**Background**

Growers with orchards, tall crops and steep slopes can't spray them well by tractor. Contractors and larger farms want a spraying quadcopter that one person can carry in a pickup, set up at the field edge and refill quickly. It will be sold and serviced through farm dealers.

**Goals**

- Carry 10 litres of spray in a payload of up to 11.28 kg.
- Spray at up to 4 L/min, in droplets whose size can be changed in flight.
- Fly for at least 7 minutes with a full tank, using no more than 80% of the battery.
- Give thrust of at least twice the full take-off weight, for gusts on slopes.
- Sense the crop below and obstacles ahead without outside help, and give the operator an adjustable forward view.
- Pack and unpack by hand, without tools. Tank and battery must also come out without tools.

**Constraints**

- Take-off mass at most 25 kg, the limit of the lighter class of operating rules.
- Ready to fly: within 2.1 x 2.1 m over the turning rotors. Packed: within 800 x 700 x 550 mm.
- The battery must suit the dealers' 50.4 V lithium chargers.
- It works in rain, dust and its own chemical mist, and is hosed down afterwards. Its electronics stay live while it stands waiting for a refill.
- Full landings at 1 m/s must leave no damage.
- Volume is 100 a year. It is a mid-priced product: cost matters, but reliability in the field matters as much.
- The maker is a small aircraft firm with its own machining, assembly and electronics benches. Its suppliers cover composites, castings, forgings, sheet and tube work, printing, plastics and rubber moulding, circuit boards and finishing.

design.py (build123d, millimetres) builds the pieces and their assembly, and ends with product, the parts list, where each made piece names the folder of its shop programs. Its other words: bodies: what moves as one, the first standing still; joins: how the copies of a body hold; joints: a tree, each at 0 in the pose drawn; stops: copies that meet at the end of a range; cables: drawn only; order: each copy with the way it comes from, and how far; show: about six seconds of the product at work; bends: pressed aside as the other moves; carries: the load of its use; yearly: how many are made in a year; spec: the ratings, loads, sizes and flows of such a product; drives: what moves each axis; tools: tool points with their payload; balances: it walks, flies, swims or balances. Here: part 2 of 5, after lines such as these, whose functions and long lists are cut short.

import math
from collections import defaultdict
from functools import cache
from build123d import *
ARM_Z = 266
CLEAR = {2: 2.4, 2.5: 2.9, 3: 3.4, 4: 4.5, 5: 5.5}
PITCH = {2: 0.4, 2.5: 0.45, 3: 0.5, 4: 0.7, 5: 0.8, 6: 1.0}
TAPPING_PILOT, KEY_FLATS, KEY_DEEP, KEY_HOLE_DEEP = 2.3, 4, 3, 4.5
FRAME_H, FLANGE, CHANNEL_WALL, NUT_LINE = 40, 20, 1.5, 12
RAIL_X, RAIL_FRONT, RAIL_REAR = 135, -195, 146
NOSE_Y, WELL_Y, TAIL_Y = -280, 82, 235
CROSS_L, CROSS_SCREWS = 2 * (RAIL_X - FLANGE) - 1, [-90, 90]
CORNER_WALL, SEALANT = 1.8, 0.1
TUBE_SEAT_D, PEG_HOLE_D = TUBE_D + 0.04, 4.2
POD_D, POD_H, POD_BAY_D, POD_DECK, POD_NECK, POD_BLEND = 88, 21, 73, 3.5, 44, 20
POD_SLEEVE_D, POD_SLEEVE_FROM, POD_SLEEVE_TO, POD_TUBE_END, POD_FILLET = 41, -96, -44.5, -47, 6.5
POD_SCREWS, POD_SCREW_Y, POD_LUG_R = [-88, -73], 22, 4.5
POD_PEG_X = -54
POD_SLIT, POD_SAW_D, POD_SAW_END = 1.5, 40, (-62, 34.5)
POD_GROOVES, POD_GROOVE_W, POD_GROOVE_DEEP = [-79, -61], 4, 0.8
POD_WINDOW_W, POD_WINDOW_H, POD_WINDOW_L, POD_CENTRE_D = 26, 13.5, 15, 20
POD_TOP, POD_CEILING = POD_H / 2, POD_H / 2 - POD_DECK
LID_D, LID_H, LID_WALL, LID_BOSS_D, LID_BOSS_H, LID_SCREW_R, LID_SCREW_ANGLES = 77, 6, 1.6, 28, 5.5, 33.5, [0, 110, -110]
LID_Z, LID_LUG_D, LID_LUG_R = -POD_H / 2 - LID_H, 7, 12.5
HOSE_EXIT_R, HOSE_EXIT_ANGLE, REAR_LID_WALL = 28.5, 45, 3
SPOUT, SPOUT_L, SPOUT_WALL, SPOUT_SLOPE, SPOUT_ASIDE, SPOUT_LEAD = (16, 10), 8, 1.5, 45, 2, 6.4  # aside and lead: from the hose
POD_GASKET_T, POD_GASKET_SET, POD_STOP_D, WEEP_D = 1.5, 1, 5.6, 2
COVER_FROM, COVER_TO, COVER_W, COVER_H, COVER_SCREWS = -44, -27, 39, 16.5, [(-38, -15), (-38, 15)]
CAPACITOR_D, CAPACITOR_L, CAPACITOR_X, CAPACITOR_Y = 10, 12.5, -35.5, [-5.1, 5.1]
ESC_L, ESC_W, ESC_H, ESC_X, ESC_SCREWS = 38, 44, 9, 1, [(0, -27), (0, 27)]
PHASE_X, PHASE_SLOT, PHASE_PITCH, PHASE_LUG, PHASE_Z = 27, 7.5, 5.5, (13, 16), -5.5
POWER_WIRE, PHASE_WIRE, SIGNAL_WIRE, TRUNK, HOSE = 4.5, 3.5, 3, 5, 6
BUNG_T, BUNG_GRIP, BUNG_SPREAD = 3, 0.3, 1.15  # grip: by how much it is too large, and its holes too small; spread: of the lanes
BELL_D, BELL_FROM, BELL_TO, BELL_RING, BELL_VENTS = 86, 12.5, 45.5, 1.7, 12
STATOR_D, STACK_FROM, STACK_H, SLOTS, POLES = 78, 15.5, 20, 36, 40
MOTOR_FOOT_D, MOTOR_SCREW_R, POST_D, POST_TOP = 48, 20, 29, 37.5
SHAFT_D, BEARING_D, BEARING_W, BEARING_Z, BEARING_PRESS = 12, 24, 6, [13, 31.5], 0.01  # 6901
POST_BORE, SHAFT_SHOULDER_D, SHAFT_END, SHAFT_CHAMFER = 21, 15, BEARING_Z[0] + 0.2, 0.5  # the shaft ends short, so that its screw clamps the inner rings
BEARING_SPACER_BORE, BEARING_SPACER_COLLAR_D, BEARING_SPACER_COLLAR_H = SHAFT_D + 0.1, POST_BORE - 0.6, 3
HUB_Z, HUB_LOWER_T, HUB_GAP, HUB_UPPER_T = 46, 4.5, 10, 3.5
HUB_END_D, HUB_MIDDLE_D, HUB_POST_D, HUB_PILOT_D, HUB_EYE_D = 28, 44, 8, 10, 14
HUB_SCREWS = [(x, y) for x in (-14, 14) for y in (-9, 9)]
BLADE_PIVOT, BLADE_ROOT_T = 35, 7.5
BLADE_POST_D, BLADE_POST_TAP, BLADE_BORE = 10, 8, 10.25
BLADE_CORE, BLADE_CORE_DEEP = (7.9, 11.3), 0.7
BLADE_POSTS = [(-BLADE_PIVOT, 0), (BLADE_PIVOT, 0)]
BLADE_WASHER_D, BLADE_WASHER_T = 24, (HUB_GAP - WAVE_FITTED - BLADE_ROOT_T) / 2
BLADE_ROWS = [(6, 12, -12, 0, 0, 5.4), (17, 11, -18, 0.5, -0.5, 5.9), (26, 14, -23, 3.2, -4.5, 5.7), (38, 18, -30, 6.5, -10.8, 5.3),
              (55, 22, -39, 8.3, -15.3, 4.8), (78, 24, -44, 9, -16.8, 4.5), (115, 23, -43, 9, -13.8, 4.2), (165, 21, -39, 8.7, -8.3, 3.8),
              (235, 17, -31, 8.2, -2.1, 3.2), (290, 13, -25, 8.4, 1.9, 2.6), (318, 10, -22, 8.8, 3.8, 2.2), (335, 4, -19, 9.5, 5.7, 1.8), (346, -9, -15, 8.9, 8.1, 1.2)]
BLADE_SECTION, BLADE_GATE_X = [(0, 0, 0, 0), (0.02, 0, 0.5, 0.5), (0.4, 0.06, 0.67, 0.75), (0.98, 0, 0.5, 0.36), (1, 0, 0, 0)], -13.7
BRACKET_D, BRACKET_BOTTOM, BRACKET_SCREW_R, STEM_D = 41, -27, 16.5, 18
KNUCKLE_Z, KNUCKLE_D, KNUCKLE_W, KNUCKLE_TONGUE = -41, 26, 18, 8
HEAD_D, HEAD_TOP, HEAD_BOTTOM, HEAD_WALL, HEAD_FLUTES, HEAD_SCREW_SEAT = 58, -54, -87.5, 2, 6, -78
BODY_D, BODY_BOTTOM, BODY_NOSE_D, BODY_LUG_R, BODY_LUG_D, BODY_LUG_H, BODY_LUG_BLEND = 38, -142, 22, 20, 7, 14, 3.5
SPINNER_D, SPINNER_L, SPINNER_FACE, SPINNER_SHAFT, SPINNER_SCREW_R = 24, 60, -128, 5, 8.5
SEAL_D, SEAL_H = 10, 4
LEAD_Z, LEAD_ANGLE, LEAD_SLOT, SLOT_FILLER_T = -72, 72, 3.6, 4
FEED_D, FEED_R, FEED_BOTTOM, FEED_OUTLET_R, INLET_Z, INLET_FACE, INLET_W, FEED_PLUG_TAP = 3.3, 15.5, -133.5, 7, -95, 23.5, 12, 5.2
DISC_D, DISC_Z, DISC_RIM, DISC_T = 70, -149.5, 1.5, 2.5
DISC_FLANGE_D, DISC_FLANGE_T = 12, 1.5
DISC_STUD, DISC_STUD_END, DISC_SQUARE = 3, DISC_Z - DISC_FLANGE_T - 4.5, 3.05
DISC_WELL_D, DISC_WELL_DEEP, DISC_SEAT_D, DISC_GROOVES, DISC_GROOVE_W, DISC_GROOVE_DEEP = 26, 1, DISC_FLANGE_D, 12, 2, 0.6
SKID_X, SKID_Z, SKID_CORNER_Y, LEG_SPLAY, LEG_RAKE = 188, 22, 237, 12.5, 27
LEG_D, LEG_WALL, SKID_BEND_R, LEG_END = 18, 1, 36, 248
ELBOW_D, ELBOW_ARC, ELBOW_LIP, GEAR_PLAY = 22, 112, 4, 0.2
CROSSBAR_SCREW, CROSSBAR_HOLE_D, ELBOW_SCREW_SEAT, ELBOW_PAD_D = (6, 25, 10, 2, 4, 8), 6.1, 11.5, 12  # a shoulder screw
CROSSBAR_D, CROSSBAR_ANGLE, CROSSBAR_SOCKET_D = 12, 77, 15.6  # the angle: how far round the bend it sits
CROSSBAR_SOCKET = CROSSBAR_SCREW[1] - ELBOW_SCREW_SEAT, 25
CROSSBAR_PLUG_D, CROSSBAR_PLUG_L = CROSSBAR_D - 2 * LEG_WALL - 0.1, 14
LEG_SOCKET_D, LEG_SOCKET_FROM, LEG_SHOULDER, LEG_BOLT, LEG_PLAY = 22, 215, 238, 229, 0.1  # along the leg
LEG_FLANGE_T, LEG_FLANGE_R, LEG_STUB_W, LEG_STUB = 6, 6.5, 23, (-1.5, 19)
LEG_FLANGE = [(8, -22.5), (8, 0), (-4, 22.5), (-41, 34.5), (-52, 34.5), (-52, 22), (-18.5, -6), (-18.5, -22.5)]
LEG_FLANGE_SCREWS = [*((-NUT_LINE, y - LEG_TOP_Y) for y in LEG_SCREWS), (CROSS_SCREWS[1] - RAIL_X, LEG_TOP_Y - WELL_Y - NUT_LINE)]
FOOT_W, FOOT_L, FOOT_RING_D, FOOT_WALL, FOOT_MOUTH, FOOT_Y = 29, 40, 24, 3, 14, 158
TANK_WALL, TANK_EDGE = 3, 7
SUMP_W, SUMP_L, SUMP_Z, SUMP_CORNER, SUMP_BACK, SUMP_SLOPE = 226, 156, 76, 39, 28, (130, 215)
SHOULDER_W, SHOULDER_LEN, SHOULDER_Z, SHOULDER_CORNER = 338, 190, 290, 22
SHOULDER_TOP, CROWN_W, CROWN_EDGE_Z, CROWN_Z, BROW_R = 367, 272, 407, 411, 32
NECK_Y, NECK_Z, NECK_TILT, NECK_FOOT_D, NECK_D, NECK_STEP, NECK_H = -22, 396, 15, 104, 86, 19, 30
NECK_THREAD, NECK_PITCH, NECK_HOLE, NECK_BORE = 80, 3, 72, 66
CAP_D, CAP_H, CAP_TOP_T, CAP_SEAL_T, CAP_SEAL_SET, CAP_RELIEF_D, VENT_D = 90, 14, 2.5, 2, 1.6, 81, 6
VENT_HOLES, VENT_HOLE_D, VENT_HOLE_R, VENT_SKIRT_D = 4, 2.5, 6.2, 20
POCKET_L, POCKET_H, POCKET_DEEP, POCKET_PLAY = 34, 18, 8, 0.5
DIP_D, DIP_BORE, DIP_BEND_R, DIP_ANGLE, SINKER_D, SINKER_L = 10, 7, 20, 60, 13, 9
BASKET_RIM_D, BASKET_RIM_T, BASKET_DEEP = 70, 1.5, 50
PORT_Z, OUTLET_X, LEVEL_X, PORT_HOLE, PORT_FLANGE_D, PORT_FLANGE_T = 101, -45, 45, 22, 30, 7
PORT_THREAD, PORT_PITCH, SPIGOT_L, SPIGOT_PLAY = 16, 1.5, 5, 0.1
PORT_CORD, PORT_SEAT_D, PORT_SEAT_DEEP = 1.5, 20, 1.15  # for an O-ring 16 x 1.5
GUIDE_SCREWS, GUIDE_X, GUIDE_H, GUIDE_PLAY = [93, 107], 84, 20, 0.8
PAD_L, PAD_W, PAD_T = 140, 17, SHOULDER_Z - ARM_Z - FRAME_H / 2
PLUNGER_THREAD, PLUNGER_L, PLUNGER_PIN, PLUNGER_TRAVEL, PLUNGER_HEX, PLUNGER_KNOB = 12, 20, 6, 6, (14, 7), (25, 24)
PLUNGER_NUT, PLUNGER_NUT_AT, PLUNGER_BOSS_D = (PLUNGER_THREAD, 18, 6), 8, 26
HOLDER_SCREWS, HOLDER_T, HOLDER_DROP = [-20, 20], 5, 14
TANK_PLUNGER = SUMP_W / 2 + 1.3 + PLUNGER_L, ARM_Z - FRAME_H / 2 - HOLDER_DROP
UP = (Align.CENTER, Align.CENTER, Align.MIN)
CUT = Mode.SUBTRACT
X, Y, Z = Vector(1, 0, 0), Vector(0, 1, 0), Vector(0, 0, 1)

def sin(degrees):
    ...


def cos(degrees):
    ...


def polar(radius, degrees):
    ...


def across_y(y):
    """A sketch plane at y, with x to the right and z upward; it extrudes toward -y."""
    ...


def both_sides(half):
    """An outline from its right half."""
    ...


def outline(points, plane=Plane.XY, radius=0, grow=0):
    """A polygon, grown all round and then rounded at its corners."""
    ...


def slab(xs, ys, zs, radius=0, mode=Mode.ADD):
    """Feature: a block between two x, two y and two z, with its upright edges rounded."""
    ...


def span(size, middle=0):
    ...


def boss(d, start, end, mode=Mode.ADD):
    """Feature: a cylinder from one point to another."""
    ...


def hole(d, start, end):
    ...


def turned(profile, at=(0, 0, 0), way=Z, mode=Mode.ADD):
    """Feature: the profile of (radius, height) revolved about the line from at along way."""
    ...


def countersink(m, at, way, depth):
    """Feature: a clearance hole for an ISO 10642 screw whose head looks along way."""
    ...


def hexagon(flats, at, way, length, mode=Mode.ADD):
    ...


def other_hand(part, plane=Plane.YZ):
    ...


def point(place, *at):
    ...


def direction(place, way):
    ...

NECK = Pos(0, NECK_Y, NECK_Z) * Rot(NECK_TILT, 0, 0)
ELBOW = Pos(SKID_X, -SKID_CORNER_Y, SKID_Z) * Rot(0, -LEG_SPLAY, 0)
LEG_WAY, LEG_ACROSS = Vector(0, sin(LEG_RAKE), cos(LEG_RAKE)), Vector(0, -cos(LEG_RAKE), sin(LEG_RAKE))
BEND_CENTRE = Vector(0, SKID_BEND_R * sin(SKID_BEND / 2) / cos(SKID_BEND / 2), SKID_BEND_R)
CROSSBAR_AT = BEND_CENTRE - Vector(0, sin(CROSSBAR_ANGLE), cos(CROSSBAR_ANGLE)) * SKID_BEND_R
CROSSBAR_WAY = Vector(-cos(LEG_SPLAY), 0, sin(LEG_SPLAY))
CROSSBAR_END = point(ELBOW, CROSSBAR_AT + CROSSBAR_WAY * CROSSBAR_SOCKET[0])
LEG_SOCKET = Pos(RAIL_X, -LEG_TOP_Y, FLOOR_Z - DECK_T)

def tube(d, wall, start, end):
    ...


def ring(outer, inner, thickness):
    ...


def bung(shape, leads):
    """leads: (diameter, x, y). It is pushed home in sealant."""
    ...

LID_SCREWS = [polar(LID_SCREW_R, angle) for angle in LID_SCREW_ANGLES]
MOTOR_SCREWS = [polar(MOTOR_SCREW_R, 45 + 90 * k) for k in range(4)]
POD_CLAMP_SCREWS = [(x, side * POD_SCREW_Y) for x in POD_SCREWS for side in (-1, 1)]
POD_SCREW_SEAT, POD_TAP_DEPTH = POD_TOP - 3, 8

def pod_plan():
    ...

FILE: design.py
@cache
def make_motor_pod():
    """Split clamp for the 32 mm arm tube, a deck for the motor, and under it the controller's bay."""
    width = POD_SCREW_Y + POD_LUG_R
    with BuildPart() as part:
        extrude(pod_plan(), amount=POD_TOP, both=True)
        with BuildSketch(Plane.YZ.offset(POD_SLEEVE_FROM)) as sleeve:
            Circle(POD_SLEEVE_D / 2)
            Rectangle(2 * width, POD_H)
            fillet([v for v in sleeve.vertices() if abs(v.X) < width - 1 and abs(v.Y) > 1], POD_FILLET)
            Rectangle(POD_NECK, POD_SLEEVE_D + 2, mode=Mode.INTERSECT)
        extrude(amount=POD_SLEEVE_TO - POD_SLEEVE_FROM)
        bore = TUBE_SEAT_D / 2
        turned([(0, POD_SLEEVE_FROM), (bore + 0.5, POD_SLEEVE_FROM), (bore, POD_SLEEVE_FROM + 0.5), (bore, POD_TUBE_END), (0, POD_TUBE_END)], way=X, mode=CUT)
        with BuildSketch(Plane.YZ.offset(POD_TUBE_END)):
            SlotOverall(POD_WINDOW_W, POD_WINDOW_H)
        extrude(amount=POD_WINDOW_L, mode=CUT)
        with BuildSketch(Plane.XY.offset(-POD_TOP)) as bay:
            Circle(POD_BAY_D / 2)
            with Locations(*LID_SCREWS):
                Circle(4, mode=CUT)
            fillet([v for v in bay.vertices() if any(math.dist((v.X, v.Y), at) < 4.01 for at in LID_SCREWS) and math.hypot(v.X, v.Y) > POD_BAY_D / 2 - 0.01], 4.2)
        extrude(amount=POD_H - POD_DECK, mode=CUT)
        with BuildSketch(Plane.XY.offset(-POD_SLIT / 2)):
            for side in (-1, 1):
                with Locations((POD_SAW_END[0] - 25, side * POD_SAW_END[1])):
                    SlotCenterToCenter(50, POD_SAW_D)
        extrude(amount=POD_SLIT, mode=CUT)
        for x in POD_GROOVES:
            for side in (-1, 1):
                slab(span(POD_GROOVE_W, x), span(POD_NECK), (side * (POD_SLEEVE_D / 2 - POD_GROOVE_DEEP), side * POD_SLEEVE_D), mode=CUT)
        for x, y in POD_CLAMP_SCREWS:
            hole(6, (x, y, POD_SCREW_SEAT), (x, y, POD_SLEEVE_D))
            hole(CLEAR[3], (x, y, 0), (x, y, POD_TOP))
            hole(3, (x, y, 0), (x, y, -POD_SLEEVE_D))
        hole(4, (POD_PEG_X, 0, 0), (POD_PEG_X, 0, -POD_SLEEVE_D))
        hole(POD_CENTRE_D, (0, 0, 0), (0, 0, POD_TOP))
        with BuildSketch(Plane.XY.offset(POD_TOP)):
            with Locations((PHASE_X, 0)):
                SlotCenterToCenter(2 * PHASE_PITCH, PHASE_SLOT, rotation=90)
        extrude(amount=-POD_DECK - 1, mode=CUT)
        for x, y in MOTOR_SCREWS:
            countersink(4, (x, y, POD_CEILING), -Z, POD_DECK)
        for x, y in ESC_SCREWS:
            hole(3, (x, y, POD_CEILING), (x, y, POD_TOP))
        for x, y in LID_SCREWS + COVER_SCREWS:
            hole(3, (x, y, -POD_TOP), (x, y, POD_TAP_DEPTH - POD_TOP))
            hole(3 - PITCH[3], (x, y, -POD_TOP), (x, y, POD_TAP_DEPTH + 2 - POD_TOP))
    return part.part


def make_phase_bung():
    return bung(SlotCenterToCenter(2 * PHASE_PITCH, PHASE_SLOT + BUNG_GRIP, rotation=90), [(PHASE_WIRE, 0, k * PHASE_PITCH) for k in (-1, 0, 1)])


LID_TOP, SPOUT_Z = -POD_TOP - POD_GASKET_SET, LID_Z + REAR_LID_WALL / 2
CAPACITOR_WELL = span(CAPACITOR_D + 0.6, CAPACITOR_X), span(2 * CAPACITOR_Y[1] + CAPACITOR_D + 0.6)


def spout(side):
    """Where hose and lead leave a rear pod: origin on the hose, z along it, x toward the lead."""
    turn = Rot(0, 0, side * HOSE_EXIT_ANGLE - 90)
    return turn * Plane((0, HOSE_EXIT_R, SPOUT_Z), x_dir=X * side, z_dir=(0, cos(SPOUT_SLOPE), -sin(SPOUT_SLOPE))).location


def spout_section(grow):
    with BuildSketch(mode=Mode.PRIVATE) as sketch, Locations((SPOUT_ASIDE, 0)):
        RectangleRounded(SPOUT[0] + 2 * grow, SPOUT[1] + 2 * grow, 3.5 + grow)
    return sketch.sketch


def make_spout_bung():
    return bung(spout_section(BUNG_GRIP / 2), [(HOSE, 0, 0), (SIGNAL_WIRE, SPOUT_LEAD, 0)])


def pod_lid(side=0):
    """side: where the hose and the lead of a rear pod leave. Its floor is thicker, for it carries the atomiser.
    Stops round the screws leave the gasket squeezed, and condensate weeps from the lowest point."""
    rim, top, floor, bottom = LID_D / 2, LID_TOP, REAR_LID_WALL if side else LID_WALL, LID_Z - LID_BOSS_H + (0 if side else 1.5)
    with BuildPart() as part:
        if side:
            extrude(spout(side) * spout_section(SPOUT_WALL), amount=SPOUT_L, both=True)
            split(bisect_by=Plane.XY.offset(LID_Z + floor), keep=Keep.BOTTOM)
        turned([(0, bottom), (LID_BOSS_D / 2 - 3.5, bottom), (LID_BOSS_D / 2, LID_Z), (rim - 1, LID_Z), (rim, LID_Z + 1), (rim, top), (0, top)])
        for k in range(0 if side else 4):
            turned([(0, 0), (LID_LUG_D / 2 + 1, 0), (LID_LUG_D / 2 - 0.5, -LID_BOSS_H), (0, -LID_BOSS_H)], (*polar(LID_LUG_R, 90 * k), LID_Z))
        turned([(0, bottom + floor), (LID_BOSS_D / 2 - 4.5, bottom + floor), (LID_BOSS_D / 2 - 1, LID_Z + floor),
                (rim - 2.5, LID_Z + floor), (rim - 2.5, top), (0, top)], mode=CUT)
        for x, y in LID_SCREWS:
            boss(9, (x, y, LID_Z + 1), (x, y, top))
            boss(POD_STOP_D, (x, y, top), (x, y, -POD_TOP))
            hole(CLEAR[3], (x, y, LID_Z), (x, y, -POD_TOP))
            hole(6.2, (x, y, LID_Z), (x, y, LID_Z + 3))
        slab((COVER_FROM, COVER_TO + SEALANT), span(COVER_W + 2 * SEALANT), (LID_Z, top), 3.5 + SEALANT, CUT)
        hole(WEEP_D, (0, 0, bottom), (0, 0, top))
        if side:
            for k in range(4):
                x, y = polar(BRACKET_SCREW_R, 90 * k)
                boss(6.5, (x, y, LID_Z), (x, y, 0.5 - POD_TOP))
                hole(TAPPING_PILOT, (x, y, LID_Z), (x, y, 0.5 - POD_TOP))
            extrude(spout(side) * spout_section(0), amount=SPOUT_L, both=True, mode=CUT)
    return part.part


def make_pod_gasket():
    """One ring, over the lid and the capacitor cover, which is bonded into the lid's notch."""
    with BuildPart() as part:
        Cylinder(LID_D / 2, POD_GASKET_T, align=UP)
        slab((COVER_FROM, COVER_TO), span(COVER_W), (0, POD_GASKET_T), 3.5)
        hole(POD_BAY_D, (0, 0, 0), (0, 0, POD_GASKET_T))
        slab(*CAPACITOR_WELL, (0, POD_GASKET_T), 3, CUT)
        for x, y in COVER_SCREWS:
            hole(POD_STOP_D + 0.2, (x, y, 0), (x, y, POD_GASKET_T))
    return part.part


def make_front_pod_lid():
    return pod_lid()


def make_right_pod_lid():
    return pod_lid(1)


def make_left_pod_lid():
    return other_hand(pod_lid(1), Plane.XZ)


CAPACITOR_Z = -POD_TOP - COVER_H + 2
COVER_SEAT = -POD_TOP - 10


def make_capacitor_cover():
    top, bottom = LID_TOP, -POD_TOP - COVER_H
    with BuildPart() as part:
        slab((COVER_FROM, COVER_TO), span(COVER_W), (bottom, top), 3.5)
        fillet(part.faces().sort_by(Axis.Z)[0].edges(), 1.5)
        slab(*CAPACITOR_WELL, (CAPACITOR_Z, top), 3, CUT)
        for x, y in COVER_SCREWS:
            boss(POD_STOP_D, (x, y, top), (x, y, -POD_TOP))
            hole(CLEAR[3], (x, y, bottom), (x, y, -POD_TOP))
            hole(6, (x, y, bottom), (x, y, COVER_SEAT))
    return part.part


def make_bus_capacitor():
    with BuildPart() as part:
        Cylinder(CAPACITOR_D / 2, CAPACITOR_L, align=UP)
        fillet(part.edges().filter_by(GeomType.CIRCLE), 0.6)
    return part.part


def make_motor_controller():
    """Potted on its heat plate, which lies against the pod's deck. The motor's leads are soldered to its lugs with the lid off, and the joints are coated with silicone."""
    with BuildPart() as part:
        slab(span(ESC_L, ESC_X), span(ESC_W), (-ESC_H, 0), 4)
        with BuildSketch():
            SlotOverall(2 * ESC_SCREWS[1][1] + 8, 10, rotation=90)
            with Locations(*ESC_SCREWS):
                Circle(CLEAR[3] / 2, mode=CUT)
        extrude(amount=-2)
        for y in (-PHASE_PITCH, 0, PHASE_PITCH):
            slab(PHASE_LUG, span(3, y), (-ESC_H, PHASE_Z - POD_CEILING - 2))
    return part.part


TOOTH_ROOT, TOOTH_W, TOOTH_SHOE = 27, 2.4, 1.2


def stator_teeth():
    with BuildSketch(Plane.XY.offset(STACK_FROM), mode=Mode.PRIVATE) as sketch:
        with PolarLocations(TOOTH_ROOT - 1, SLOTS):
            Rectangle(STATOR_D / 2 - TOOTH_ROOT + 0.5, TOOTH_W, align=(Align.MIN, Align.CENTER))
        with PolarLocations(STATOR_D / 2 - 0.1, SLOTS):
            Rectangle(TOOTH_SHOE, 5.2, align=(Align.MAX, Align.CENTER))
    return sketch.sketch


def make_motor_stator():
    (lower, upper), seat = BEARING_Z, (BEARING_D - BEARING_PRESS) / 2
    with BuildPart() as part:
        turned([(seat, POD_TOP), (MOTOR_FOOT_D / 2 - 4, POD_TOP), (MOTOR_FOOT_D / 2 - 4, STACK_FROM + 3), (POST_D / 2, STACK_FROM + 3), (POST_D / 2, POST_TOP),
                (seat, POST_TOP), (seat, upper), (POST_BORE / 2, upper), (POST_BORE / 2, lower + BEARING_W), (seat, lower + BEARING_W)])
        with BuildSketch(Plane.XY.offset(STACK_FROM)):
            Circle(TOOTH_ROOT)
            Circle(TOOTH_ROOT - 3.5, mode=CUT)
            with PolarLocations(POST_D / 2 - 1, 4, 45):
                Rectangle(12, 4, align=(Align.MIN, Align.CENTER))
        extrude(amount=STACK_H)
        extrude(stator_teeth(), amount=STACK_H)
        for x, y in MOTOR_SCREWS:
            boss(8, (x, y, POD_TOP), (x, y, POD_TOP + 10))
            hole(4, (x, y, POD_TOP), (x, y, POD_TOP + 8))
    return part.part


def make_motor_windings():
    """One coil on each tooth, joined by the ring of end connections."""
    outer, overhang = STATOR_D / 2 - TOOTH_SHOE - 0.4, 2
    with BuildPart() as part:
        with BuildSketch(Plane.XY.offset(STACK_FROM - overhang)):
            with PolarLocations(0, SLOTS):
                Polygon((TOOTH_ROOT + 0.2, -2.1), (outer, -3), (outer, 3), (TOOTH_ROOT + 0.2, 2.1), align=None)
        extrude(amount=STACK_H + 2 * overhang)
        turned([(TOOTH_ROOT - 0.5, 0), (TOOTH_ROOT + 2, 0), (TOOTH_ROOT + 2, 1.5), (TOOTH_ROOT - 0.5, 1.5)], (0, 0, STACK_FROM - overhang - 0.5))
        extrude(stator_teeth(), amount=STACK_H, mode=CUT)
    return part.part


def make_motor_bell():
    rim, inner, hub, shaft, shoulder = BELL_D / 2, BELL_D / 2 - BELL_RING, HUB_MIDDLE_D / 2, SHAFT_D / 2, SHAFT_SHOULDER_D / 2
    with BuildPart() as part:
        turned([(0, SHAFT_END), (shaft - SHAFT_CHAMFER, SHAFT_END), (shaft, SHAFT_END + SHAFT_CHAMFER),
                (shaft, POST_TOP), (shoulder, POST_TOP), (shoulder, POST_TOP + 1), (hub - 1, POST_TOP + 1), (hub - 1, BELL_TO - 2),
                (inner, BELL_TO - 2), (inner, BELL_FROM), (rim, BELL_FROM), (rim, BELL_TO - 1), (rim - 1, BELL_TO), (hub, BELL_TO), (hub, HUB_Z),
                (HUB_PILOT_D / 2 - 0.02, HUB_Z), (HUB_PILOT_D / 2 - 0.02, HUB_Z + 3), (0, HUB_Z + 3)])
        with BuildSketch(Plane.XY.offset(BELL_TO - 7.5)):
            with PolarLocations(rim - 1, BELL_VENTS):
                Rectangle(6, 13)
        extrude(amount=5.5, mode=CUT)
        for x, y in HUB_SCREWS:
            hole(4, (x, y, POST_TOP), (x, y, HUB_Z))
        hole(5, (0, 0, SHAFT_END), (0, 0, SHAFT_END + 12))
    return part.part


def make_bearing_spacer():
    """Between the inner rings, and matched in length to the shoulders in the post: it hands the force that presses the shaft in
    to an anvil under the lower ring, past the balls. Its collar keeps it in line until the shaft is in."""
    length = BEARING_Z[1] - BEARING_Z[0] - BEARING_W
    with BuildPart() as part:
        Cylinder(SHAFT_SHOULDER_D / 2, length, align=UP)
        with Locations((0, 0, length / 2)):
            Cylinder(BEARING_SPACER_COLLAR_D / 2, BEARING_SPACER_COLLAR_H)
        chamfer(part.edges().filter_by(GeomType.CIRCLE).group_by(SortBy.RADIUS)[-1], SHAFT_CHAMFER)
        hole(BEARING_SPACER_BORE, (0, 0, 0), (0, 0, length))
    return part.part


def make_motor_magnets():
    inner = BELL_D / 2 - BELL_RING
    with BuildPart() as part:
        with BuildSketch(Plane.XY.offset(STACK_FROM)):
            Circle(inner)
            Circle(STATOR_D / 2 + 0.5, mode=CUT)
            with PolarLocations(inner - 0.4, POLES):
                Rectangle(3, 1.2, align=(Align.MAX, Align.CENTER), mode=CUT)
        extrude(amount=STACK_H)
    return part.part


def hub_plate(thickness):
    flank = math.degrees(math.acos((HUB_MIDDLE_D - HUB_END_D) / 2 / BLADE_PIVOT))
    (u, v), (p, q) = polar(HUB_MIDDLE_D / 2, flank), polar(HUB_END_D / 2, flank)
    with BuildSketch(mode=Mode.PRIVATE) as plan:
        Circle(HUB_MIDDLE_D / 2)
        with Locations(*BLADE_POSTS):
            Circle(HUB_END_D / 2)
        add(outline(both_sides([(u, -v), (BLADE_PIVOT + p, -q), (BLADE_PIVOT + p, q), (u, v)])))
    extrude(plan.sketch, amount=thickness)


def make_lower_hub():
    """The blades swing on its two outer posts. The screws pull up solid on these, and a wave washer sets each blade's drag."""
    top = HUB_LOWER_T + HUB_GAP
    with BuildPart() as part:
        hub_plate(HUB_LOWER_T)
        with Locations(*HUB_SCREWS):
            Cylinder(HUB_POST_D / 2, top, align=UP)
            Cylinder(CLEAR[4] / 2, top, align=UP, mode=CUT)
        Cylinder(HUB_PILOT_D / 2, HUB_LOWER_T, align=UP, mode=CUT)
        for x, y in BLADE_POSTS:
            boss(BLADE_POST_D, (x, y, 0), (x, y, top))
            hole(5, (x, y, top), (x, y, top - BLADE_POST_TAP))
            hole(5 - PITCH[5], (x, y, top), (x, y, top - BLADE_POST_TAP - 2))
    return part.part


def make_upper_hub():
    with BuildPart() as part:
        hub_plate(HUB_UPPER_T)
        Cylinder(HUB_EYE_D / 2, HUB_UPPER_T, align=UP, mode=CUT)
        for m, points in ((4, HUB_SCREWS), (5, BLADE_POSTS)):
            for x, y in points:
                countersink(m, (x, y, HUB_UPPER_T), Z, HUB_UPPER_T)
    return part.part


def make_blade_washer():
    return ring(BLADE_WASHER_D, BLADE_POST_D + 0.3, BLADE_WASHER_T)


def blade_faces(row, hand):
    """The upper and the lower curve of one section, from the leading to the trailing edge: oval at the shank, then a cambered aerofoil."""
    x, lead, trail, lead_z, trail_z, thickness = row
    chord, blend = lead - trail, min(1, max(0, (x - BLADE_ROWS[1][0]) / 35))
    return [Edge.make_bezier(*((x, hand * (lead - chord * t), lead_z + (trail_z - lead_z) * t + blend * camber * chord + face * thickness * (oval + (wing - oval) * blend))
                               for t, camber, oval, wing in BLADE_SECTION)) for face in (1, -1)]


def blade_eye():
    """Full height at the bore, where the pull peaks, and cored by a ring on each face. Drafted both ways from its middle, with a flat for the gate."""
    rim, half, (inner, outer) = HUB_END_D / 2, BLADE_ROOT_T / 2, BLADE_CORE
    web = half - BLADE_CORE_DEEP
    face = [(rim - 0.2, half), (outer, half), (outer - 0.4, web), (inner + 0.4, web), (inner, half), (BLADE_BORE / 2, half)]
    with BuildPart(mode=Mode.PRIVATE) as part:
        turned([(rim, 0), *face, *((r, -z) for r, z in reversed(face))])
        split(bisect_by=Plane.YZ.offset(BLADE_GATE_X))
    return part.part


def blade_loft(hand):
    return Solid.make_loft([Wire(blade_faces(row, hand)) for row in BLADE_ROWS])


def blade(hand):
    with BuildPart() as part:
        add(blade_loft(hand))
        add(blade_eye())
    return part.part


@cache
def make_anticlockwise_blade():
    return blade(1)


@cache
def make_clockwise_blade():
    return blade(-1)


# ---------------------------------------------------------------- atomiser

BRACKET_SCREWS = [polar(BRACKET_SCREW_R, 45 + 90 * k) for k in range(4)]
BRACKET_SEAT = BRACKET_BOTTOM + 3.5
BODY_LUGS = [(-BODY_LUG_R, 0), (BODY_LUG_R, 0)]
SPINNER_SCREWS, SPINNER_SEAT = [(-SPINNER_SCREW_R, 0), (SPINNER_SCREW_R, 0)], BODY_BOTTOM + 6
FEED_OUTLET, FEED_KNEE = Vector(0, FEED_OUTLET_R, BODY_BOTTOM), Vector(0, FEED_R, FEED_BOTTOM + 1.5)
SHAFT_STUD = (DISC_Z - DISC_FLANGE_T + 0.4 - SPINNER_FACE, DISC_STUD_END - SPINNER_FACE)

def make_atomiser_bracket():
    """A clevis, which the knuckle screw draws onto the tongue of the head."""
    with BuildPart() as part:
        with Locations((0, 0, KNUCKLE_Z)):
            Sphere(KNUCKLE_D / 2, rotation=(90, 0, 0))
        boss(STEM_D, (0, 0, KNUCKLE_Z + 4), (0, 0, BRACKET_BOTTOM))
        slab(span(KNUCKLE_D + 2), span(KNUCKLE_W), (KNUCKLE_Z - KNUCKLE_D, BRACKET_BOTTOM), mode=Mode.INTERSECT)
        slab(span(KNUCKLE_D + 2), span(KNUCKLE_TONGUE), (KNUCKLE_Z - KNUCKLE_D, BRACKET_BOTTOM), mode=CUT)
        rim, pilot = BRACKET_D / 2, LID_BOSS_D / 2 + 0.2
        turned([(0, BRACKET_BOTTOM), (rim - 1, BRACKET_BOTTOM), (rim, BRACKET_BOTTOM + 1), (rim, LID_Z), (pilot, LID_Z), (pilot - 3.6, LID_Z - LID_BOSS_H - 0.3), (0, LID_Z - LID_BOSS_H - 0.3)])
        hole(CLEAR[4], (0, -KNUCKLE_D, KNUCKLE_Z), (0, KNUCKLE_D, KNUCKLE_Z))
        hole(WEEP_D, (0, 0, BRACKET_BOTTOM), (0, 0, LID_Z))
        for x, y in BRACKET_SCREWS:
            hole(3.2, (x, y, BRACKET_BOTTOM), (x, y, LID_Z))
            hole(6, (x, y, BRACKET_BOTTOM), (x, y, BRACKET_SEAT))
    return part.part


LEAD_PLANE = Plane((0, 0, 0), x_dir=polar(1, LEAD_ANGLE), z_dir=polar(1, LEAD_ANGLE - 90))  # upright, through the motor's lead


def make_atomiser_head():
    """Slotted from below, so that it drops over the motor's lead."""
    rim, wall, bore = HEAD_D / 2, HEAD_WALL, SPINNER_D / 2 + 0.2
    with BuildPart() as part:
        turned([(0, HEAD_TOP), (rim - 9, HEAD_TOP), (rim - 2, HEAD_TOP - 2.5), (rim, HEAD_TOP - 5), (rim, HEAD_BOTTOM + 3.5), (rim - 3.5, HEAD_BOTTOM), (bore, HEAD_BOTTOM),
                (bore, HEAD_BOTTOM + wall), (rim - 5, HEAD_BOTTOM + wall), (rim - 3, HEAD_BOTTOM + 4),
                (rim - 3, HEAD_TOP - 6), (rim - 9, HEAD_TOP - 2.5), (0, HEAD_TOP - 2.5)])
        with BuildSketch(Plane.XY.offset(HEAD_TOP)):
            with PolarLocations(rim + 1.5, HEAD_FLUTES):
                Circle(3)
        extrude(amount=-19, mode=CUT)
        with BuildSketch(across_y(0)):
            with Locations((0, KNUCKLE_Z)):
                Circle(KNUCKLE_D / 2 - 0.5)
                Rectangle(STEM_D, KNUCKLE_Z - HEAD_TOP + 1, align=(Align.CENTER, Align.MAX))
                Circle(2.1, mode=CUT)
        extrude(amount=KNUCKLE_TONGUE / 2, both=True)
        slab(span(2 * BODY_LUG_R), span(3), (HEAD_TOP - 11, HEAD_TOP - 1))
        extrude(outline(both_sides([(rim - 2, HEAD_TOP - 11), (rim - 2, HEAD_TOP - 4), (rim - 9, HEAD_TOP - 1)]), Plane.YZ), amount=1.5, both=True)
        for x, y in BODY_LUGS:
            boss(9.5, (x, y, HEAD_BOTTOM), (x, y, HEAD_TOP - 2))
            hole(CLEAR[3], (x, y, HEAD_BOTTOM), (x, y, HEAD_TOP))
            hole(6.2, (x, y, HEAD_SCREW_SEAT), (x, y, HEAD_TOP))
        hole(LEAD_SLOT, (0, 0, LEAD_Z), (*polar(HEAD_D, LEAD_ANGLE), LEAD_Z))
        extrude(outline([(0, HEAD_BOTTOM), (HEAD_D, HEAD_BOTTOM), (HEAD_D, LEAD_Z), (0, LEAD_Z)], LEAD_PLANE), amount=LEAD_SLOT / 2, both=True, mode=CUT)
    return part.part


def make_slot_filler():
    """Pushed into the head's slot under the lead, in sealant."""
    inner, rim, top = SPINNER_D / 2 + 0.4, HEAD_D / 2 - 0.1, LEAD_Z - SIGNAL_WIRE / 2
    with BuildPart() as part:
        extrude(outline([(inner, HEAD_BOTTOM), (rim - 3.5, HEAD_BOTTOM), (rim, HEAD_BOTTOM + 3.5), (rim, top), (inner, top)]), amount=SLOT_FILLER_T)
    return part.part


def make_atomiser_body():
    """Liquid enters at the back, runs down the wall and leaves over the disc's well. On its way it cools the motor, which is bedded in heat paste."""
    rim, cavity = BODY_D / 2, SPINNER_D / 2 + 0.1
    with BuildPart() as part:
        with BuildSketch(Plane.XY.offset(HEAD_BOTTOM)) as lugs:
            Circle(rim)
            with Locations(*BODY_LUGS):
                Circle(BODY_LUG_D / 2)
            Rectangle(INLET_W, INLET_FACE, align=(Align.CENTER, Align.MIN))
            fillet([v for v in lugs.vertices() if abs(math.hypot(v.X, v.Y) - rim) < 0.01], BODY_LUG_BLEND)
        extrude(amount=-BODY_LUG_H)
        turned([(0, BODY_BOTTOM), (BODY_NOSE_D / 2 + 3, BODY_BOTTOM), (rim, BODY_BOTTOM + 5), (rim, HEAD_BOTTOM - BODY_LUG_H), (0, HEAD_BOTTOM - BODY_LUG_H)])
        turned([(0, BODY_BOTTOM), (SPINNER_SHAFT / 2 + 0.5, BODY_BOTTOM), (SPINNER_SHAFT / 2 + 0.5, SPINNER_FACE - SEAL_H), (SEAL_D / 2, SPINNER_FACE - SEAL_H), (SEAL_D / 2, SPINNER_FACE),
                (cavity, SPINNER_FACE), (cavity, HEAD_BOTTOM - 0.4), (cavity + 0.4, HEAD_BOTTOM), (0, HEAD_BOTTOM)], mode=CUT)
        for x, y in BODY_LUGS:
            hole(3, (x, y, HEAD_BOTTOM), (x, y, HEAD_BOTTOM - 8))
            hole(3 - PITCH[3], (x, y, HEAD_BOTTOM), (x, y, HEAD_BOTTOM - 10))
        for x, y in SPINNER_SCREWS:
            hole(CLEAR[2.5], (x, y, BODY_BOTTOM), (x, y, SPINNER_FACE))
            hole(5, (x, y, BODY_BOTTOM), (x, y, SPINNER_SEAT))
        hole(FEED_D, (0, FEED_R, HEAD_BOTTOM), (0, FEED_R, FEED_BOTTOM))
        hole(4, (0, FEED_R, HEAD_BOTTOM), (0, FEED_R, HEAD_BOTTOM - FEED_PLUG_TAP))
        hole(FEED_D, FEED_OUTLET - (FEED_KNEE - FEED_OUTLET) * 0.3, FEED_KNEE)
        hole(5, (0, INLET_FACE, INLET_Z), (0, INLET_FACE - 5, INLET_Z))
        hole(5 - PITCH[5], (0, INLET_FACE, INLET_Z), (0, FEED_R + 1, INLET_Z))
    return part.part


def make_atomiser_disc():
    """The square on the motor's shaft drives it, either way round."""
    rim, top = DISC_D / 2, DISC_T
    with BuildPart() as part:
        turned([(0, 0), (DISC_WELL_D / 2 + 2, 0), (rim, top - DISC_RIM), (rim, top), (0, top)])
        slab(span(DISC_SQUARE), span(DISC_SQUARE), (0, top), mode=CUT)
        turned([(DISC_SEAT_D / 2, top), (DISC_SEAT_D / 2, top - DISC_WELL_DEEP), (DISC_WELL_D / 2, top - DISC_WELL_DEEP), (DISC_WELL_D / 2, top)], mode=CUT)
        with BuildSketch(Plane.XY.offset(top)):
            with PolarLocations(DISC_WELL_D / 2 - 2, DISC_GROOVES):
                Rectangle(rim, DISC_GROOVE_W, align=(Align.MIN, Align.CENTER))
        extrude(amount=-DISC_GROOVE_DEEP, mode=CUT)
    return part.part


def make_disc_flange():
    """Two clamp the disc: one on the shaft's shoulder, one under the nut. The acetal carries the nut's 800 N at 8 MPa."""
    rim = DISC_FLANGE_D / 2
    with BuildPart() as part:
        turned([(0, 0), (rim, 0), (rim, 0.7), (rim - 2.5, DISC_FLANGE_T), (0, DISC_FLANGE_T)])
        slab(span(DISC_SQUARE), span(DISC_SQUARE), (0, DISC_FLANGE_T), mode=CUT)
    return part.part


def make_atomiser_motor():
    with BuildPart() as part:
        turned([(SPINNER_SHAFT / 2 + 0.03, 0), (SPINNER_D / 2, 0), (SPINNER_D / 2, SPINNER_L), (0, SPINNER_L), (0, SPINNER_L - 4), (SPINNER_SHAFT / 2 + 0.03, SPINNER_L - 4),
                (SPINNER_SHAFT / 2 + 0.03, SPINNER_L - 9), (6.3, SPINNER_L - 9), (6.3, 6), (SPINNER_SHAFT / 2 + 0.03, 6)])
        for x, y in SPINNER_SCREWS:
            hole(2.5, (x, y, 0), (x, y, 5))
    return part.part


def make_atomiser_rotor():
    shaft, seat, (root, tip) = SPINNER_SHAFT / 2, DISC_Z + DISC_T + DISC_FLANGE_T - SPINNER_FACE, SHAFT_STUD
    with BuildPart() as part:
        boss(SPINNER_SHAFT, (0, 0, root), (0, 0, seat))
        slab(span(DISC_STUD), span(DISC_STUD), (root, seat), mode=Mode.INTERSECT)
        boss(DISC_STUD, (0, 0, tip), (0, 0, root))
        turned([(0, seat), (shaft, seat), (shaft, 6.05), (6, 6.05), (6, SPINNER_L - 9.05), (shaft, SPINNER_L - 9.05), (shaft, SPINNER_L - 4.5), (0, SPINNER_L - 4.5)])
    return part.part


def make_shaft_seal():
    with BuildPart() as part:
        turned([(SPINNER_SHAFT / 2, 0.5), (SPINNER_SHAFT / 2 + 1, 0), (SEAL_D / 2, 0), (SEAL_D / 2, SEAL_H), (SPINNER_SHAFT / 2 + 0.8, SEAL_H), (SPINNER_SHAFT / 2, 1.5)])
    return part.part


VALVE_L = 22


def make_drip_valve():
    with BuildPart() as part:
        turned([(1.25, -4), (2.5, -4), (2.5, 0), (5.5, 0), (5.5, VALVE_L - 3), (4, VALVE_L - 3), (4, VALVE_L - 1.5), (5.2, VALVE_L - 1.5), (5.2, VALVE_L), (3.1, VALVE_L), (3.1, 9), (1.25, 9)])
        hexagon(11, (0, 0, 0), Z, 4)
        hole(2.5, (0, 0, 0), (0, 0, 9))
    return part.part


# ---------------------------------------------------------------- landing gear

CROSSBAR_L = round(2 * CROSSBAR_END.X, 1)


def both_corners(at, way):
    """A place and a direction at the front corner of a skid, and their mirror image at the rear."""
    return [(Vector(at.X, end * (SKID_CORNER_Y - at.Y), at.Z), Vector(way.X, -end * way.Y, way.Z)) for end in (-1, 1)]


SKID_HOLES = [(d, *corner) for d, at, way in ((CLEAR[3], LEG_WAY * LEG_BOLT, LEG_ACROSS), (CROSSBAR_HOLE_D, CROSSBAR_AT, CROSSBAR_WAY)) for corner in both_corners(at, way)]


@cache
def make_skid():
    """One bent tube is the skid and both its legs. In a crash it bends, and nothing brittle lies between the ground and the frame."""
    (front, way), (rear, _) = both_corners(LEG_WAY * LEG_END, LEG_WAY)
    with BuildPart() as part:
        with BuildLine() as path:
            FilletPolyline(front, -Y * SKID_CORNER_Y, Y * SKID_CORNER_Y, rear, radius=SKID_BEND_R)
        with BuildSketch(Plane(front, x_dir=X, z_dir=way)):
            Circle(LEG_D / 2)
            Circle(LEG_D / 2 - LEG_WALL, mode=CUT)
        sweep(path=path.line)
        for d, at, way in SKID_HOLES:
            hole(d, at - way * LEG_D, at + way * LEG_D)
    return part.part


def make_crossbar():
    with BuildPart() as part:
        tube(CROSSBAR_D, LEG_WALL, *span(CROSSBAR_L))
    return part.part


def make_crossbar_plug():
    """Bonded into the crossbar. A shoulder screw through the skid's bend tightens on it, and so cannot crush the tube."""
    return ring(CROSSBAR_PLUG_D, CROSSBAR_SCREW[4], CROSSBAR_PLUG_L)


@cache
def make_right_elbow():
    """Front right and rear left. Origin where the axes of leg and skid meet. A saddle over the outside of the bend, which seats the crossbar."""
    start, bend, room = across_y(BEND_CENTRE.Y), Axis(BEND_CENTRE, -X), LEG_D + GEAR_PLAY
    with BuildPart() as part:
        with BuildSketch(start):
            Circle(ELBOW_D / 2)
            with Locations((0, ELBOW_LIP)):
                Rectangle(ELBOW_D, ELBOW_D, align=(Align.CENTER, Align.MIN), mode=CUT)
        revolve(axis=bend, revolution_arc=ELBOW_ARC)
        boss(CROSSBAR_SOCKET_D, CROSSBAR_AT, CROSSBAR_AT + CROSSBAR_WAY * CROSSBAR_SOCKET[1])
        boss(ELBOW_PAD_D, CROSSBAR_AT, seat := CROSSBAR_AT - CROSSBAR_WAY * ELBOW_SCREW_SEAT)
        with BuildSketch(start):
            SlotCenterPoint((0, LEG_D / 2), (0, 0), room)
        revolve(axis=bend, revolution_arc=ELBOW_ARC, mode=CUT)
        hole(CROSSBAR_D + GEAR_PLAY, CROSSBAR_AT + CROSSBAR_WAY * (CROSSBAR_SOCKET[0] - 0.05), CROSSBAR_AT + CROSSBAR_WAY * CROSSBAR_SOCKET[1])
        hole(CROSSBAR_HOLE_D + GEAR_PLAY, seat, CROSSBAR_AT + CROSSBAR_WAY * ELBOW_D)
        hole(ELBOW_PAD_D, seat, CROSSBAR_AT - CROSSBAR_WAY * ELBOW_D)
    return part.part


def make_left_elbow():
    return other_hand(make_right_elbow())


LEG = LEG_SOCKET.inverse() * ELBOW * Rot(-LEG_RAKE, 0, 0)  # the leg as its socket sees it, z up along it


def leg_stub():
    """Plan of the block under the flange, from which the socket leans out."""
    way = direction(LEG, Z)
    top, lean = LEG.position - way * (LEG.position.Z / way.Z), Vector(-way.X, -way.Y).normalized()
    with BuildSketch(mode=Mode.PRIVATE) as sketch:
        SlotCenterPoint(top + lean * (sum(LEG_STUB) / 2), top + lean * LEG_STUB[1], LEG_STUB_W)
    return sketch.sketch


def leg_flange():
    stub = leg_stub()
    with BuildSketch(mode=Mode.PRIVATE) as plan:
        add(flange := outline(LEG_FLANGE, radius=LEG_FLANGE_R))
        add(stub)
        fillet([v for v in plan.vertices() if all(face.wire().distance_to(v) < 0.001 for face in (flange, stub))], LEG_FLANGE_R)
    return plan.sketch


@cache
def make_right_leg_socket():
    """Front right and rear left. It is screwed under the rail and the cross member; the leg stands on the floor of its bore."""
    with BuildPart() as part:
        extrude(leg_flange(), amount=-LEG_FLANGE_T)
        extrude(leg_stub(), amount=-2 * LEG_STUB_W)
        split(bisect_by=Plane(LEG).offset(LEG_SHOULDER), keep=Keep.TOP)
        boss(LEG_SOCKET_D, point(LEG, 0, 0, LEG_SOCKET_FROM), point(LEG, 0, 0, LEG_SHOULDER))
        hole(LEG_D + LEG_PLAY, point(LEG, 0, 0, LEG_SOCKET_FROM), point(LEG, 0, 0, LEG_END))
        hole(CLEAR[3], point(LEG, 0, -LEG_SOCKET_D / 2, LEG_BOLT), point(LEG, 0, LEG_SOCKET_D / 2, LEG_BOLT))
        for x, y in LEG_FLANGE_SCREWS:
            hole(CLEAR[4], (x, y, 0), (x, y, -LEG_FLANGE_T))
    return part.part


def make_left_leg_socket():
    return other_hand(make_right_leg_socket())


def make_foot():
    """Of 90 Shore A, sprung over the skid and bonded."""
    sole, top = -SKID_Z, FOOT_RING_D / 2
    with BuildPart() as part:
        with BuildSketch():
            add(outline(both_sides([(FOOT_W / 2 + 0.3, sole), (top - 1, 3)]), radius=2))
            add(outline(both_sides([(FOOT_W / 2 - FOOT_WALL, sole + FOOT_WALL), (top - FOOT_WALL + 0.8, -top + 0.5)]), radius=1.5), mode=CUT)
            Circle(top)
            Circle(LEG_D / 2 - 0.2, mode=CUT)
            Rectangle(FOOT_MOUTH, FOOT_RING_D, align=(Align.CENTER, Align.MIN), mode=CUT)
        extrude(amount=FOOT_L / 2, both=True)
    return part.part


# ---------------------------------------------------------------- tank

def octagon(width, length, corner):
    x, y = width / 2, length / 2
    return both_sides([(x - corner, -y), (x, corner - y), (x, y - corner), (x - corner, y)])


def tank_block(front, side, plan, wall, brow=0):
    """What three outlines have in common, with every edge rounded, less the wall."""
    with BuildSketch(Plane.YZ) as profile:
        add(outline(side, grow=-TANK_EDGE))
        if brow:
            fillet(profile.vertices().group_by(Axis.X)[0].sort_by(Axis.Y)[-1], brow - TANK_EDGE)
    with BuildPart() as block:
        extrude(outline(front, across_y(0), grow=-TANK_EDGE), amount=SHOULDER_W, both=True)
        extrude(profile.sketch, amount=SHOULDER_W, both=True, mode=Mode.INTERSECT)
        extrude(outline(plan, grow=-TANK_EDGE), amount=2 * CROWN_Z, mode=Mode.INTERSECT)
        offset(amount=TANK_EDGE - wall, kind=Kind.ARC)
    return block.part


def tank_pocket(side, wall):
    """The recess in a side of the sump, on whose sill a plunger holds the tank down."""
    sill = TANK_PLUNGER[1] - PLUNGER_PIN / 2 - POCKET_PLAY
    with BuildPart(mode=Mode.PRIVATE) as pocket:
        with Locations((side * SUMP_W / 2, 0, sill + POCKET_H / 2)):
            Box(2 * (POCKET_DEEP + wall), POCKET_L + 2 * wall, POCKET_H + 2 * wall)
        fillet(pocket.edges().filter_by(Axis.X), 6 + wall)
        fillet(pocket.faces().sort_by(Axis.X)[0 if side > 0 else -1].edges(), 2 + wall)
    return pocket.part


@cache
def tank_body(wall=0):
    """The closed skin as it leaves the mould, or with a wall the room inside it."""
    x, y, far = SHOULDER_W / 2, SHOULDER_LEN / 2, SHOULDER_W
    rise = sin(NECK_TILT) / cos(NECK_TILT)
    front = both_sides([(x - 12, SHOULDER_Z), (x, SHOULDER_Z + 12), (x, SHOULDER_TOP), (CROWN_W / 2, CROWN_EDGE_Z), (0, CROWN_Z)])
    side = [(-y, 0), (y, 0), (y, NECK_Z + (y - NECK_Y) * rise), (-y, NECK_Z - (y + NECK_Y) * rise)]
    funnel = [(-far, 0), (SUMP_BACK, 0), (SUMP_BACK, SUMP_SLOPE[0]), (SUMP_L / 2 + 20, SUMP_SLOPE[1]), (SUMP_L / 2 + 20, CROWN_Z), (-far, CROWN_Z)]
    foot, neck = NECK_FOOT_D / 2 - wall, NECK_D / 2 - wall
    with BuildPart() as part:
        add(tank_block(front, side, octagon(SHOULDER_W, SHOULDER_LEN, SHOULDER_CORNER), wall, BROW_R))
        add(tank_block(both_sides([(far, SUMP_Z), (far, SHOULDER_Z + 30)]), funnel, octagon(SUMP_W, SUMP_L, SUMP_CORNER), wall))
        floor = part.faces().filter_by(Plane.XY).filter_by_position(Axis.Z, SHOULDER_Z - 1, SHOULDER_Z + TANK_WALL + 1)[0]
        fillet(floor.inner_wires()[0].edges(), 2 + wall)
        for hand in (-1, 1):
            add(tank_pocket(hand, wall), mode=CUT)
            if not wall:
                fillet(part.edges(Select.NEW), TANK_WALL)
        flare = foot - neck
        with BuildSketch(Plane(NECK) * Rot(90, 0, 0)) as collar:
            with BuildLine():
                Polyline((neck, flare), (neck, NECK_STEP - wall), (0, NECK_STEP - wall), (0, -12), (foot, -12), (foot, -wall - 0.3))
                RadiusArc((foot, -wall - 0.3), (neck, flare), flare + 1.5 * wall + 3)
            make_face()
            fillet(collar.vertices().group_by(Axis.Y)[-1].sort_by(Axis.X)[-1], 2.5)
        revolve(axis=Axis(NECK.position, direction(NECK, Z)))
    return part.part


@cache
def make_tank():
    with BuildPart() as part:
        add(tank_body())
        add(tank_body(TANK_WALL), mode=CUT)
        hole(NECK_HOLE, point(NECK, 0, 0, NECK_STEP - TANK_WALL - 1), point(NECK, 0, 0, NECK_STEP + 1))
        for x in (OUTLET_X, LEVEL_X):
            hole(PORT_HOLE, (x, SUMP_BACK + 1, PORT_Z), (x, SUMP_BACK - TANK_WALL - 1, PORT_Z))
    return part.part


FILLER_H = NECK_H - NECK_STEP


def make_filler_neck():
    """Spin-welded into the tank's crown."""
    bore, spigot, thread = NECK_BORE / 2, (NECK_HOLE - SPIGOT_PLAY) / 2, NECK_THREAD / 2
    with BuildPart() as part:
        turned([(bore, -SPIGOT_L), (spigot, -SPIGOT_L), (spigot, 0), (thread, 0), (thread, FILLER_H - 1.5), (thread - 1.5, FILLER_H), (bore, FILLER_H)])
        hole(BASKET_RIM_D + 0.4, (0, 0, FILLER_H - BASKET_RIM_T), (0, 0, FILLER_H))
    return part.part


def make_filler_basket():
    """Origin on top of its rim. It lifts out of the neck once the cap is off."""
    rim, cup, seat = BASKET_RIM_D / 2, NECK_BORE / 2 - 0.5, -BASKET_RIM_T
    with BuildPart() as part:
        turned([(cup - 1.2, 0), (rim, 0), (rim, seat), (cup, seat), (cup - 4, -BASKET_DEEP), (0, -BASKET_DEEP), (0, 1.2 - BASKET_DEEP), (cup - 5.1, 1.2 - BASKET_DEEP)])
        with Locations((0, 0, 4 - BASKET_DEEP)), PolarLocations(cup - 4, 6):
            Box(12, 22, BASKET_DEEP - 12, align=UP, mode=CUT)
    return part.part


CAP_THREAD_L = CAP_H - CAP_TOP_T - 4
AIR_HOLES = [polar(VENT_HOLE_R, 360 * k / VENT_HOLES) for k in range(VENT_HOLES)]


def make_tank_cap():
    """Origin on its inner face; the relief above the thread keeps the seal."""
    rim, thread, skirt = CAP_D / 2, NECK_THREAD / 2, CAP_TOP_T - CAP_H
    with BuildPart() as part:
        turned([(VENT_D / 2, 0), (CAP_RELIEF_D / 2, 0), (CAP_RELIEF_D / 2, skirt + CAP_THREAD_L), (thread, skirt + CAP_THREAD_L), (thread, skirt), (rim - 0.5, skirt),
                (rim, skirt + 0.5), (rim, CAP_TOP_T - 1), (rim - 1, CAP_TOP_T), (VENT_D / 2, CAP_TOP_T)])
        for x, y in AIR_HOLES:
            hole(VENT_HOLE_D, (x, y, 0), (x, y, CAP_TOP_T))
    return part.part


def make_cap_seal():
    return ring(CAP_RELIEF_D - 0.2, NECK_BORE - 2, CAP_SEAL_T)


def make_vent_valve():
    """Its skirt seals at the rim, round the cap's air holes, and lifts as the pump draws."""
    stem, rim = VENT_D / 2, VENT_SKIRT_D / 2
    with BuildPart() as part:
        turned([(0, CAP_TOP_T), (stem, CAP_TOP_T), (stem, 0), (stem + 1, 0), (stem + 1.5, -1.4), (rim - 2, -0.8), (rim - 0.8, 0), (rim, 0), (rim - 1.5, -1.3), (stem + 1.5, -2.2), (0, -3)])
    return part.part


def make_port_boss():
    """Spin-welded into the tank's wall."""
    thread, spigot, flange = PORT_THREAD / 2, (PORT_HOLE - SPIGOT_PLAY) / 2, PORT_FLANGE_D / 2
    with BuildPart() as part:
        turned([(thread, -SPIGOT_L), (spigot, -SPIGOT_L), (spigot, 0), (flange, 0), (flange, PORT_FLANGE_T - 1), (flange - 1, PORT_FLANGE_T), (thread, PORT_FLANGE_T)])
        hole(PORT_SEAT_D, (0, 0, PORT_FLANGE_T - PORT_SEAT_DEEP), (0, 0, PORT_FLANGE_T))
    return part.part


def make_port_seal():
    with BuildPart() as part:
        Torus((PORT_THREAD + PORT_CORD) / 2, PORT_CORD / 2)
    return part.part


COUPLING_L, LEVEL_L = 36, 14


def make_outlet_coupling():
    with BuildPart() as part:
        hexagon(22, (0, 0, 0), Z, 6)
        turned([(0, -10), (PORT_THREAD / 2, -10), (PORT_THREAD / 2, 0), (10, 0), (10, 20), (8.5, 21), (8.5, COUPLING_L), (0, COUPLING_L)])
        slab(span(12), (8, 12.5), (12, 19), 1)
        turned([(0, -10), (5, -10), (5, -4), (4, -4), (4, COUPLING_L - 14), (6.1, COUPLING_L - 14), (6.1, COUPLING_L), (0, COUPLING_L)], mode=CUT)
    return part.part


def make_dip_tube():
    """Soft, and open at its end. It comes out through the port with the coupling, and its sinker lays it on the floor however the coupling is turned."""
    knee, way = Vector(0, 0, -26), Vector(0, -sin(DIP_ANGLE), -cos(DIP_ANGLE))
    end = knee + way * ((PORT_Z - SUMP_Z - TANK_WALL - SINKER_D / 2 * cos(DIP_ANGLE)) / sin(DIP_ANGLE))
    with BuildPart() as part:
        with BuildLine() as path:
            FilletPolyline((0, 0, -4), knee, end, radius=DIP_BEND_R)
        with BuildSketch(Plane.XY.offset(-4)):
            Circle(DIP_D / 2)
            Circle(DIP_BORE / 2, mode=CUT)
        sweep(path=path.line)
        turned([(DIP_BORE / 2 + 1, 0), (SINKER_D / 2, 0), (SINKER_D / 2, SINKER_L), (DIP_BORE / 2 + 1, SINKER_L)], end, -way)
    return part.part


RECEPTACLE, LEVEL_PLUG_L = (8, 8), 28  # M8 sensor connector


def make_level_switch():
    with BuildPart() as part:
        hexagon(22, (0, 0, 0), Z, 6)
        turned([(0, -20), (6, -14), (6, -10), (PORT_THREAD / 2, -10), (PORT_THREAD / 2, 0), (6, 0), (6, LEVEL_L), (0, LEVEL_L)])
        boss(RECEPTACLE[0], (0, 0, LEVEL_L), (0, 0, LEVEL_L + RECEPTACLE[1]))
    return part.part


def make_level_plug():
    """It snaps onto the switch, and is pulled off before the tank is lifted out."""
    bore, deep = RECEPTACLE[0] / 2 + 0.05, RECEPTACLE[1]
    with BuildPart() as part:
        turned([(bore, 0), (5.2, 0), (5.2, 10), (4.5, 11), (4.5, 20), (2.6, LEVEL_PLUG_L), (0, LEVEL_PLUG_L), (0, deep), (bore, deep)])
    return part.part


def make_tank_guide():
    """Origin on the web of a cross member, in the middle of the frame. It bears on one corner of the sump."""
    corner = WELL_Y - SUMP_L / 2 + SUMP_CORNER - SUMP_W / 2 - GUIDE_PLAY * math.sqrt(2)
    end = CROSS_L / 2 - 0.5
    with BuildPart() as part:
        extrude(outline([(GUIDE_X, 0), (end, 0), (end, end + corner), (GUIDE_X, GUIDE_X + corner)]), amount=GUIDE_H / 2, both=True)
        face = part.faces().sort_by(Axis((0, 0, 0), (-1, 1, 0)))[-1]
        chamfer([edge for edge in face.edges() if abs(edge.center().Z) > 1], 3)
        for x in GUIDE_SCREWS:
            hole(TAPPING_PILOT, (x, 0, 0), (x, 11, 0))
    return part.part


def make_tank_pad():
    with BuildPart() as part:
        slab(span(PAD_W), span(PAD_L), (0, PAD_T), 3)
    return part.part


# ---------------------------------------------------------------- plungers

def plunger_seat(side, x, z):
    """Feature: the bore for a plunger whose hexagon bears at x, and a slot into which its nut drops from above."""
    _, flats, height = PLUNGER_NUT
    nut = side * (x - PLUNGER_NUT_AT)
    hole(PLUNGER_THREAD + 0.3, (side * x, 0, z), (side * (x - PLUNGER_L - 1), 0, z))
    hexagon(flats + 0.3, (nut, 0, z), -X * side, height + 0.3, CUT)
    slab((nut, nut - side * (height + 0.3)), span(flats + 0.3), (z, z + PLUNGER_BOSS_D), mode=CUT)


def make_plunger_holder():
    """Screwed under the middle of the right rail, or turned round under the left."""
    (x, z), top, inner = TANK_PLUNGER, ARM_Z - FRAME_H / 2, RAIL_X - FLANGE
    with BuildPart() as part:
        slab((inner, x), span(2 * HOLDER_SCREWS[1] + 12), (top - HOLDER_T, top), 4)
        slab((inner, x), span(PLUNGER_BOSS_D), (z, top))
        boss(PLUNGER_BOSS_D, (inner, 0, z), (x, 0, z))
        plunger_seat(1, x, z)
        for y in HOLDER_SCREWS:
            hole(CLEAR[4], (RAIL_X - NUT_LINE, y, top), (RAIL_X - NUT_LINE, y, top - HOLDER_T))
    return part.part


PLUNGER_COLLAR = 8.6, 2 - PLUNGER_L, 2


def make_plunger_body():
    """Origin under its hexagon. The spring and the rest position are inside"""
    rim, bore, (collar, seat, thick) = PLUNGER_THREAD / 2, PLUNGER_PIN / 2 + 0.03, PLUNGER_COLLAR
    with BuildPart() as part:
        turned([(0, -PLUNGER_L), (rim - 0.9, -PLUNGER_L), (rim, 0.9 - PLUNGER_L), (rim, 0), (0, 0)])
        hexagon(PLUNGER_HEX[0], (0, 0, 0), Z, PLUNGER_HEX[1])
        hole(2 * bore, (0, 0, -PLUNGER_L), (0, 0, PLUNGER_HEX[1]))
        hole(collar + 0.2, (0, 0, seat), (0, 0, seat + thick + PLUNGER_TRAVEL))
    return part.part


def make_plunger_pin():
    pin, tip, low, (knob, height), (collar, seat, thick) = PLUNGER_PIN / 2, -PLUNGER_L - PLUNGER_TRAVEL, PLUNGER_HEX[1] + 0.3, PLUNGER_KNOB, PLUNGER_COLLAR
    with BuildPart() as part:
        turned([(0, tip), (pin - 0.5, tip), (pin, tip + 0.5), (pin, low), (0.31 * knob, low), (0.31 * knob, low + 0.35 * height), (knob / 2, low + 0.6 * height),
                (knob / 2, low + 0.75 * height), (0.3 * knob, low + 0.95 * height), (0, low + height)])
        boss(collar, (0, 0, seat), (0, 0, seat + thick))
    return part.part
